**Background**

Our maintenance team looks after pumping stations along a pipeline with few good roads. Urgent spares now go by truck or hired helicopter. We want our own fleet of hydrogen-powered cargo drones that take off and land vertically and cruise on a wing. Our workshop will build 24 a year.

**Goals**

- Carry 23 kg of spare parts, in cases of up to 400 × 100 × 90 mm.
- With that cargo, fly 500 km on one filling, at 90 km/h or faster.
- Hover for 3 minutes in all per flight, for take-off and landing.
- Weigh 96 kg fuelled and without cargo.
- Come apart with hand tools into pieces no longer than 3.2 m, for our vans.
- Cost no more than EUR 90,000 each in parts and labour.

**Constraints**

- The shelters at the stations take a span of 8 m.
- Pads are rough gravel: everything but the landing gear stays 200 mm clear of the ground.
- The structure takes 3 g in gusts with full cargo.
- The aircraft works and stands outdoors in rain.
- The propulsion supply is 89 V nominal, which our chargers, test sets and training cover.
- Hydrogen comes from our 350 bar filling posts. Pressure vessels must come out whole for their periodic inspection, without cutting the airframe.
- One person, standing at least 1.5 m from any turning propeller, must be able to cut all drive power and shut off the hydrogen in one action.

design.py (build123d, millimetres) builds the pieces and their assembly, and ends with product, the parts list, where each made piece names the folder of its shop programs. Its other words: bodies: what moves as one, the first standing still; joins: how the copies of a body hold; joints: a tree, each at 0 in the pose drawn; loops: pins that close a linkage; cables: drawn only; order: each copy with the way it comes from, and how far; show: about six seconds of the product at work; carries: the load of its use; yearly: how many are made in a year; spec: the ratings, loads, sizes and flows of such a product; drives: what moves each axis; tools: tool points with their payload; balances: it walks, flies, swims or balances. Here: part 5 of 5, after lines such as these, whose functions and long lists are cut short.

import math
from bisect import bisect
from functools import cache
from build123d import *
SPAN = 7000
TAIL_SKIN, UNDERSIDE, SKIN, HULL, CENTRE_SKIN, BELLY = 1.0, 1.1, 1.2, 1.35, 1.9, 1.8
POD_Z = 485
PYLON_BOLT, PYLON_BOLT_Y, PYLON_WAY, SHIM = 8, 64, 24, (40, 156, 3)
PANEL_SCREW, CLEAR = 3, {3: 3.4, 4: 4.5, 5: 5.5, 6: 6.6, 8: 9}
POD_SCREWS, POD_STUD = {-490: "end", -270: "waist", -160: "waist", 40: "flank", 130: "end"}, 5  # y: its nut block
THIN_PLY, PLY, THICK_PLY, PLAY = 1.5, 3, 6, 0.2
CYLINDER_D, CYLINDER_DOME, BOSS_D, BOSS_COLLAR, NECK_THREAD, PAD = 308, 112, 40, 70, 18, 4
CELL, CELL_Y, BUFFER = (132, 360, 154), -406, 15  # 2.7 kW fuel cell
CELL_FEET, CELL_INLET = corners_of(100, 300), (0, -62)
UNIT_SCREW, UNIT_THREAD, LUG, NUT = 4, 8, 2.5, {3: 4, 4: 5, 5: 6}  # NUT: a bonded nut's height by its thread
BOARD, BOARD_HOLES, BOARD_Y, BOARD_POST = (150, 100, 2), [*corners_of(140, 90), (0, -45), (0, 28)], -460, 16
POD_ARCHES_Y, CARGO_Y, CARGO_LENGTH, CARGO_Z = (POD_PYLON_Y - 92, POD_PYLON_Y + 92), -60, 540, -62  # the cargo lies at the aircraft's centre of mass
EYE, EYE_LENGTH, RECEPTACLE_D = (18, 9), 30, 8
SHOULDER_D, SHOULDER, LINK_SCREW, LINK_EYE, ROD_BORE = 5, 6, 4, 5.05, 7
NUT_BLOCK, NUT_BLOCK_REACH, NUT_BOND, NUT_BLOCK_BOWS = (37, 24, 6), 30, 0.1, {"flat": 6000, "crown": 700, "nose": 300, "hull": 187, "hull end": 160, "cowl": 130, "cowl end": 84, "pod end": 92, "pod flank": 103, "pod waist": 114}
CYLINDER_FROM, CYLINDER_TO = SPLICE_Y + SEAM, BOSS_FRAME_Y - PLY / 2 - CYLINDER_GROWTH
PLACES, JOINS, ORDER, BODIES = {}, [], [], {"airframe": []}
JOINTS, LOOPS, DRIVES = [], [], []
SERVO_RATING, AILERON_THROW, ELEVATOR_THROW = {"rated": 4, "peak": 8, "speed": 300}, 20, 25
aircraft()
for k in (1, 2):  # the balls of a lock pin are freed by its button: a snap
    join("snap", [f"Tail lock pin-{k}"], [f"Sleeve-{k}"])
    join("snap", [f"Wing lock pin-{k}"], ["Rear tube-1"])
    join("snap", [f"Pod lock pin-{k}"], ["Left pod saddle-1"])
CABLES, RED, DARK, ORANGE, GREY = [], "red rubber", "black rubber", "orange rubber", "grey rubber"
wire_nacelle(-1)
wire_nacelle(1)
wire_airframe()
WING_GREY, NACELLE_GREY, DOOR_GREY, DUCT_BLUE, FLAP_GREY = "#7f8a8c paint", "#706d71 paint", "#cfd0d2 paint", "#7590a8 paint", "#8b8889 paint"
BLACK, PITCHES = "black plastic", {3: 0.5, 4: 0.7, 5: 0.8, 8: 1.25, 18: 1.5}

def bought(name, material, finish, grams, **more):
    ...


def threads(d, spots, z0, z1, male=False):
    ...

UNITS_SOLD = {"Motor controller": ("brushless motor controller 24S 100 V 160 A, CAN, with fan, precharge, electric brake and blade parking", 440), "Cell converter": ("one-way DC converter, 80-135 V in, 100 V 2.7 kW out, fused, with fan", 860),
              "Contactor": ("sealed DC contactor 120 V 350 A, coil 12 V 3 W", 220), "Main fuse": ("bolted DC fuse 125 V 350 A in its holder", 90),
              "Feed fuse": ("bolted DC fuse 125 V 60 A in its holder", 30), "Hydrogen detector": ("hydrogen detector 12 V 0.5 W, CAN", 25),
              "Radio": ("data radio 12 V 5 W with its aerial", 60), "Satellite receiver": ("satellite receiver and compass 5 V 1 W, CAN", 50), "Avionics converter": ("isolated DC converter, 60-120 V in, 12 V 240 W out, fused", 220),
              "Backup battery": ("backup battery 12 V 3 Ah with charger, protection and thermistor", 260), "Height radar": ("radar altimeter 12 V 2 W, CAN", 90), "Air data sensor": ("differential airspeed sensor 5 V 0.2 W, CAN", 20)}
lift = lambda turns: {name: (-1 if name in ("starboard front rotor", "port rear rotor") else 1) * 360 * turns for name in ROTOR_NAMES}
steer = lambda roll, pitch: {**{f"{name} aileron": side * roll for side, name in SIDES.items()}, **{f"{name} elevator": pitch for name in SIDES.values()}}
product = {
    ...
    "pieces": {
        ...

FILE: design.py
        "Cylinder": bought("carbon-wound hydrogen cylinder 40 l, 350 bar, M18 x 1.5 at both ends, filled", "carbon fibre", BLACK, 11800,
                           threads=threads(NECK_THREAD, [(0, 0)], -10, 18) + threads(NECK_THREAD, [(0, 0)], CYLINDER_TO - CYLINDER_FROM + 10, CYLINDER_TO - CYLINDER_FROM - 18)),
        "End relief": bought("end plug M18 x 1.5 with thermal relief 110 C, 350 bar", "aluminium", "aluminium", 45, threads=threads(NECK_THREAD, [(0, 0)], 0, 18, True)),
        "Regulator": bought("hydrogen regulator 350 to 0.7 bar with filling port, thermal relief and solenoid shut-off valve 12 V 3 W", "aluminium", "aluminium", 420, threads=threads(NECK_THREAD, [(0, 0)], 0, 18, True)),
        "Fuel cell": bought("air-cooled hydrogen fuel cell 2.7 kW 80-135 V with fans, filter and controller", "aluminium", "dark grey paint", 4300, threads=threads(UNIT_SCREW, CELL_FEET, -CELL[2] / 2, 12 - CELL[2] / 2)),
        "Battery": bought("lithium battery pack 12S 44 V 11 Ah 30C with protection and thermistor", "ABS", "blue plastic", 2500),
        **{name: bought(sold_as, "aluminium", "dark grey paint", grams) for name, (sold_as, grams) in UNITS_SOLD.items()},
        "Autopilot": bought("autopilot 5 V 3 W with three inertial sensors, on its carrier with two supply inputs", "aluminium", "orange paint", 110),
        "Safety socket": bought("sealed panel socket, 4 poles 12 V 5 A", "PA6", WING_GREY, 18),
        "Safety plug": bought("safety plug with pull ring, two bridges 12 V 5 A", "PA6", "red plastic", 12),
        "Master switch": bought("sealed flush rocker switch 12 V 20 A", "PA6", WING_GREY, 20),
        "Ground socket": bought("sealed panel socket 12 V 10 A with flush cap", "PA6", WING_GREY, 18),
        "Static port": bought("flush static port 6 mm with hose nipple", "aluminium", "aluminium", 2),
        "Wing socket": bought("keyed blind-mate socket, 9 poles, 5 A", "PA6", BLACK, 6),
        "Wing plug": bought("keyed blind-mate plug, 9 poles, 5 A", "PA6", BLACK, 6),
        "Pylon socket": bought("keyed blind-mate socket, 2 poles 120 V 60 A and 8 poles 5 A", "PA6", BLACK, 25),
        "Pylon plug": bought("keyed blind-mate plug, 2 poles 120 V 60 A and 8 poles 5 A", "PA6", BLACK, 25),
        "Splice socket": bought("keyed blind-mate socket, 3 poles 120 V 160 A and 4 poles 5 A", "PA6", BLACK, 30),
        "Splice plug": bought("keyed blind-mate plug, 3 poles 120 V 160 A and 4 poles 5 A", "PA6", BLACK, 30),
        "Tail socket": bought("keyed blind-mate socket, 3 poles 120 V 120 A and 6 poles 5 A", "PA6", BLACK, 35),
        "Tail plug": bought("keyed blind-mate plug, 3 poles 120 V 120 A and 6 poles 5 A", "PA6", BLACK, 35),
        "Starboard lamp": bought("LED navigation lamp, green, 12 V 3 W", "PC", "#3f9a62 plastic", 14),
        "Port lamp": bought("LED navigation lamp, red, 12 V 3 W", "PC", "#b8403a plastic", 14),
        "Pitot tube": bought("pitot tube 6 x 50", "stainless steel 304", "stainless steel", 6),
        "Buffer": bought("rubber buffer 15 x 15, M4 stud and tapped hole", "rubber", "black rubber", 6, threads=threads(UNIT_SCREW, [(0, 0)], 0, UNIT_THREAD) + threads(UNIT_SCREW, [(0, 0)], BUFFER, BUFFER + 8, True)),
        "Board post": bought("hexagon standoff M3 x 16, tapped through", "brass", "brass", 2, threads=threads(PANEL_SCREW, [(0, 0)], 0, BOARD_POST)),
        "Bush": bought("sintered bronze flanged bush 10 x 12 x 7", "sintered bronze", "bronze", 3),
        "Link screw": bought("shoulder screw 5 x 6, M4, 12.9", "alloy steel 12.9", "blackened steel", 3.4, threads=threads(LINK_SCREW, [(0, 0)], -2, -8, True)),
        "Lever pin": bought("hardened dowel pin 3 m6 x 20, ISO 8734", "steel", "steel", 1.1),
        **{f"Bonded nut M{d}": bought(f"self-locking nut M{d} on a round base for bonding", "steel", "zinc steel", grams, threads=threads(d, [(0, 0)], 0, NUT[d])) for d, grams in ((3, 0.9), (4, 1.8), (5, 3.2))},
        "Spring washer": bought("conical spring washer 5, DIN 6796", "spring steel", "zinc steel", 0.7),
        "Wide washer": bought("wide washer 5, ISO 7093", "steel", "zinc steel", 1.5),
        "Eye bolt": bought("eye bolt M8 x 30, DIN 444, 8.8", "steel", "zinc steel", 19, threads=threads(PYLON_BOLT, [(0, 0)], -12, -EYE_LENGTH, True)),
        "Quarter-turn stud": bought("captive quarter-turn stud 5 x 7, slotted", "steel", "zinc steel", 2.4, threads=threads(POD_STUD, [(0, 0)], -SKIN, -SKIN - NUT_BLOCK[2], True)),
        "Quarter-turn receptacle": bought("sprung press-in receptacle 8 x 6 for a quarter-turn stud", "brass", "brass", 1.5, threads=threads(POD_STUD, [(0, 0)], 0, -NUT_BLOCK[2])),
        "Pod lock pin": bought("ball lock pin 8 x 74, T handle", "stainless steel 304", "stainless steel", 48),
        "Wing lock pin": bought("ball lock pin 6 x 24, T handle", "stainless steel 304", "stainless steel", 24),
        "Tail lock pin": bought("ball lock pin 6 x 29, T handle", "stainless steel 304", "stainless steel", 25),
        # All screws into metal go in with medium thread locker, but for those of doors, hatches and latches, which have a nylon patch.
        **{name: {"bought": size} for name, size in {
            "Motor screw": "ISO4762 M5x16", "Plate screw": "ISO4762 M5x20", "Clinch nut M4": "CLINCH M4", "Clinch nut M5": "CLINCH M5",
            "Propeller screw": "ISO4762 M5x30", "Terminal screw": "ISO4762 M5x10", "Pylon bolt": "ISO4762 M8x20", "Unit screw": "ISO7380 M4x10", "Small screw": "ISO7380 M3x8",
            "Insert M3": "INSERT M3x4", "Insert M4": "INSERT M4x6"}.items()},
    },
    "bodies": BODIES,
    "joins": JOINS,  # glue is a toughened epoxy
    "joints": JOINTS,
    "loops": LOOPS,
    "drives": DRIVES,
    "tools": [{"on": "Cargo floor-1", "at": [0, CARGO_Y, POD_Z + CARGO_Z + PLY / 2], "payload_kg": 23}],
    "carries": [{"on": ["Cargo floor-1"], "newtons": 226}],
    "balances": True,
    # 89 V bus: two 44 V packs in series in each nacelle, through its 350 A fuse and contactor to its bus bars; 150 A in hover with full cargo, 300 A at most.
    #   Each fuel cell adds 27 A through its converter, which joins ahead of the contactor. Cruise with full cargo takes 4.0 kW at 90 km/h and 5.0 kW at 103 of the cells' 5.4.
    # Each lift motor: a 160 A controller behind it, 16 mm2 leads from the bars (the rear ones through the splice plugs), three phases and the angle sensor. The controller brakes and parks the rotor.
    # Pusher: 105 A at most, half from each nacelle through its 60 A fuse, the 10 mm2 cross-feed and the pylon plug; its controller stands in the centre bay, and the phases run through the tail plug and the boom.
    # 12 V A, 20 A, from the avionics converter on the cross-feed: the port servos and lamp. 12 V B, from the backup battery through the master switch: the starboard ones. The ground socket charges that battery.
    # 12 V essential, 4 A, from both through diodes: radios, radar, the pod's plug, and through each nacelle's loom the fuel cell's controller (its fans run off the stack) and the hydrogen detector.
    #   Every servo (2.5 A, with its position sensor) and every other branch has its own fuse on the interface board.
    # 5 V, twice 1 A: a regulator on A and one on B feed the autopilot, which feeds the satellite receivers and the air data sensor. CAN joins the controllers, the fuel cells and the sensors to it.
    # Stop: both contactor coils and both gas valves hang on the safety plug at the starboard wing tip, by two loops side by side; pulled, it parts all five motors from packs and cells and shuts off the hydrogen.
    # Air: in by each nacelle's port duct, through the fuel cell, out by its starboard duct; in by the back of each cowl, past converter, controller and lift motor, out by its top;
    #   in by the centre pylon's nose, past the pusher's controller and down the boom, and by the scoops in the boom's hatches, past the pusher motor, out by the tail cap.
    "cables": CABLES,
    "order": ORDER,
    "show": [{"move": {**lift(3), **steer(0, 0)}, "seconds": 2}, {"move": {**lift(5), "pusher": -720, **steer(0, -ELEVATOR_THROW)}, "seconds": 1.5, "steady": True},
             {"move": {"pusher": -1440, **steer(AILERON_THROW, ELEVATOR_THROW)}, "seconds": 1, "steady": True}, {"move": {"pusher": -2160, **steer(-AILERON_THROW, 0)}, "seconds": 1, "steady": True},
             {"move": {"pusher": -2520, **steer(0, 0)}, "seconds": 0.5, "steady": True}],
    "spec": {"grams": 96000, "size": [SPAN, None, None], "volts": 89},
}
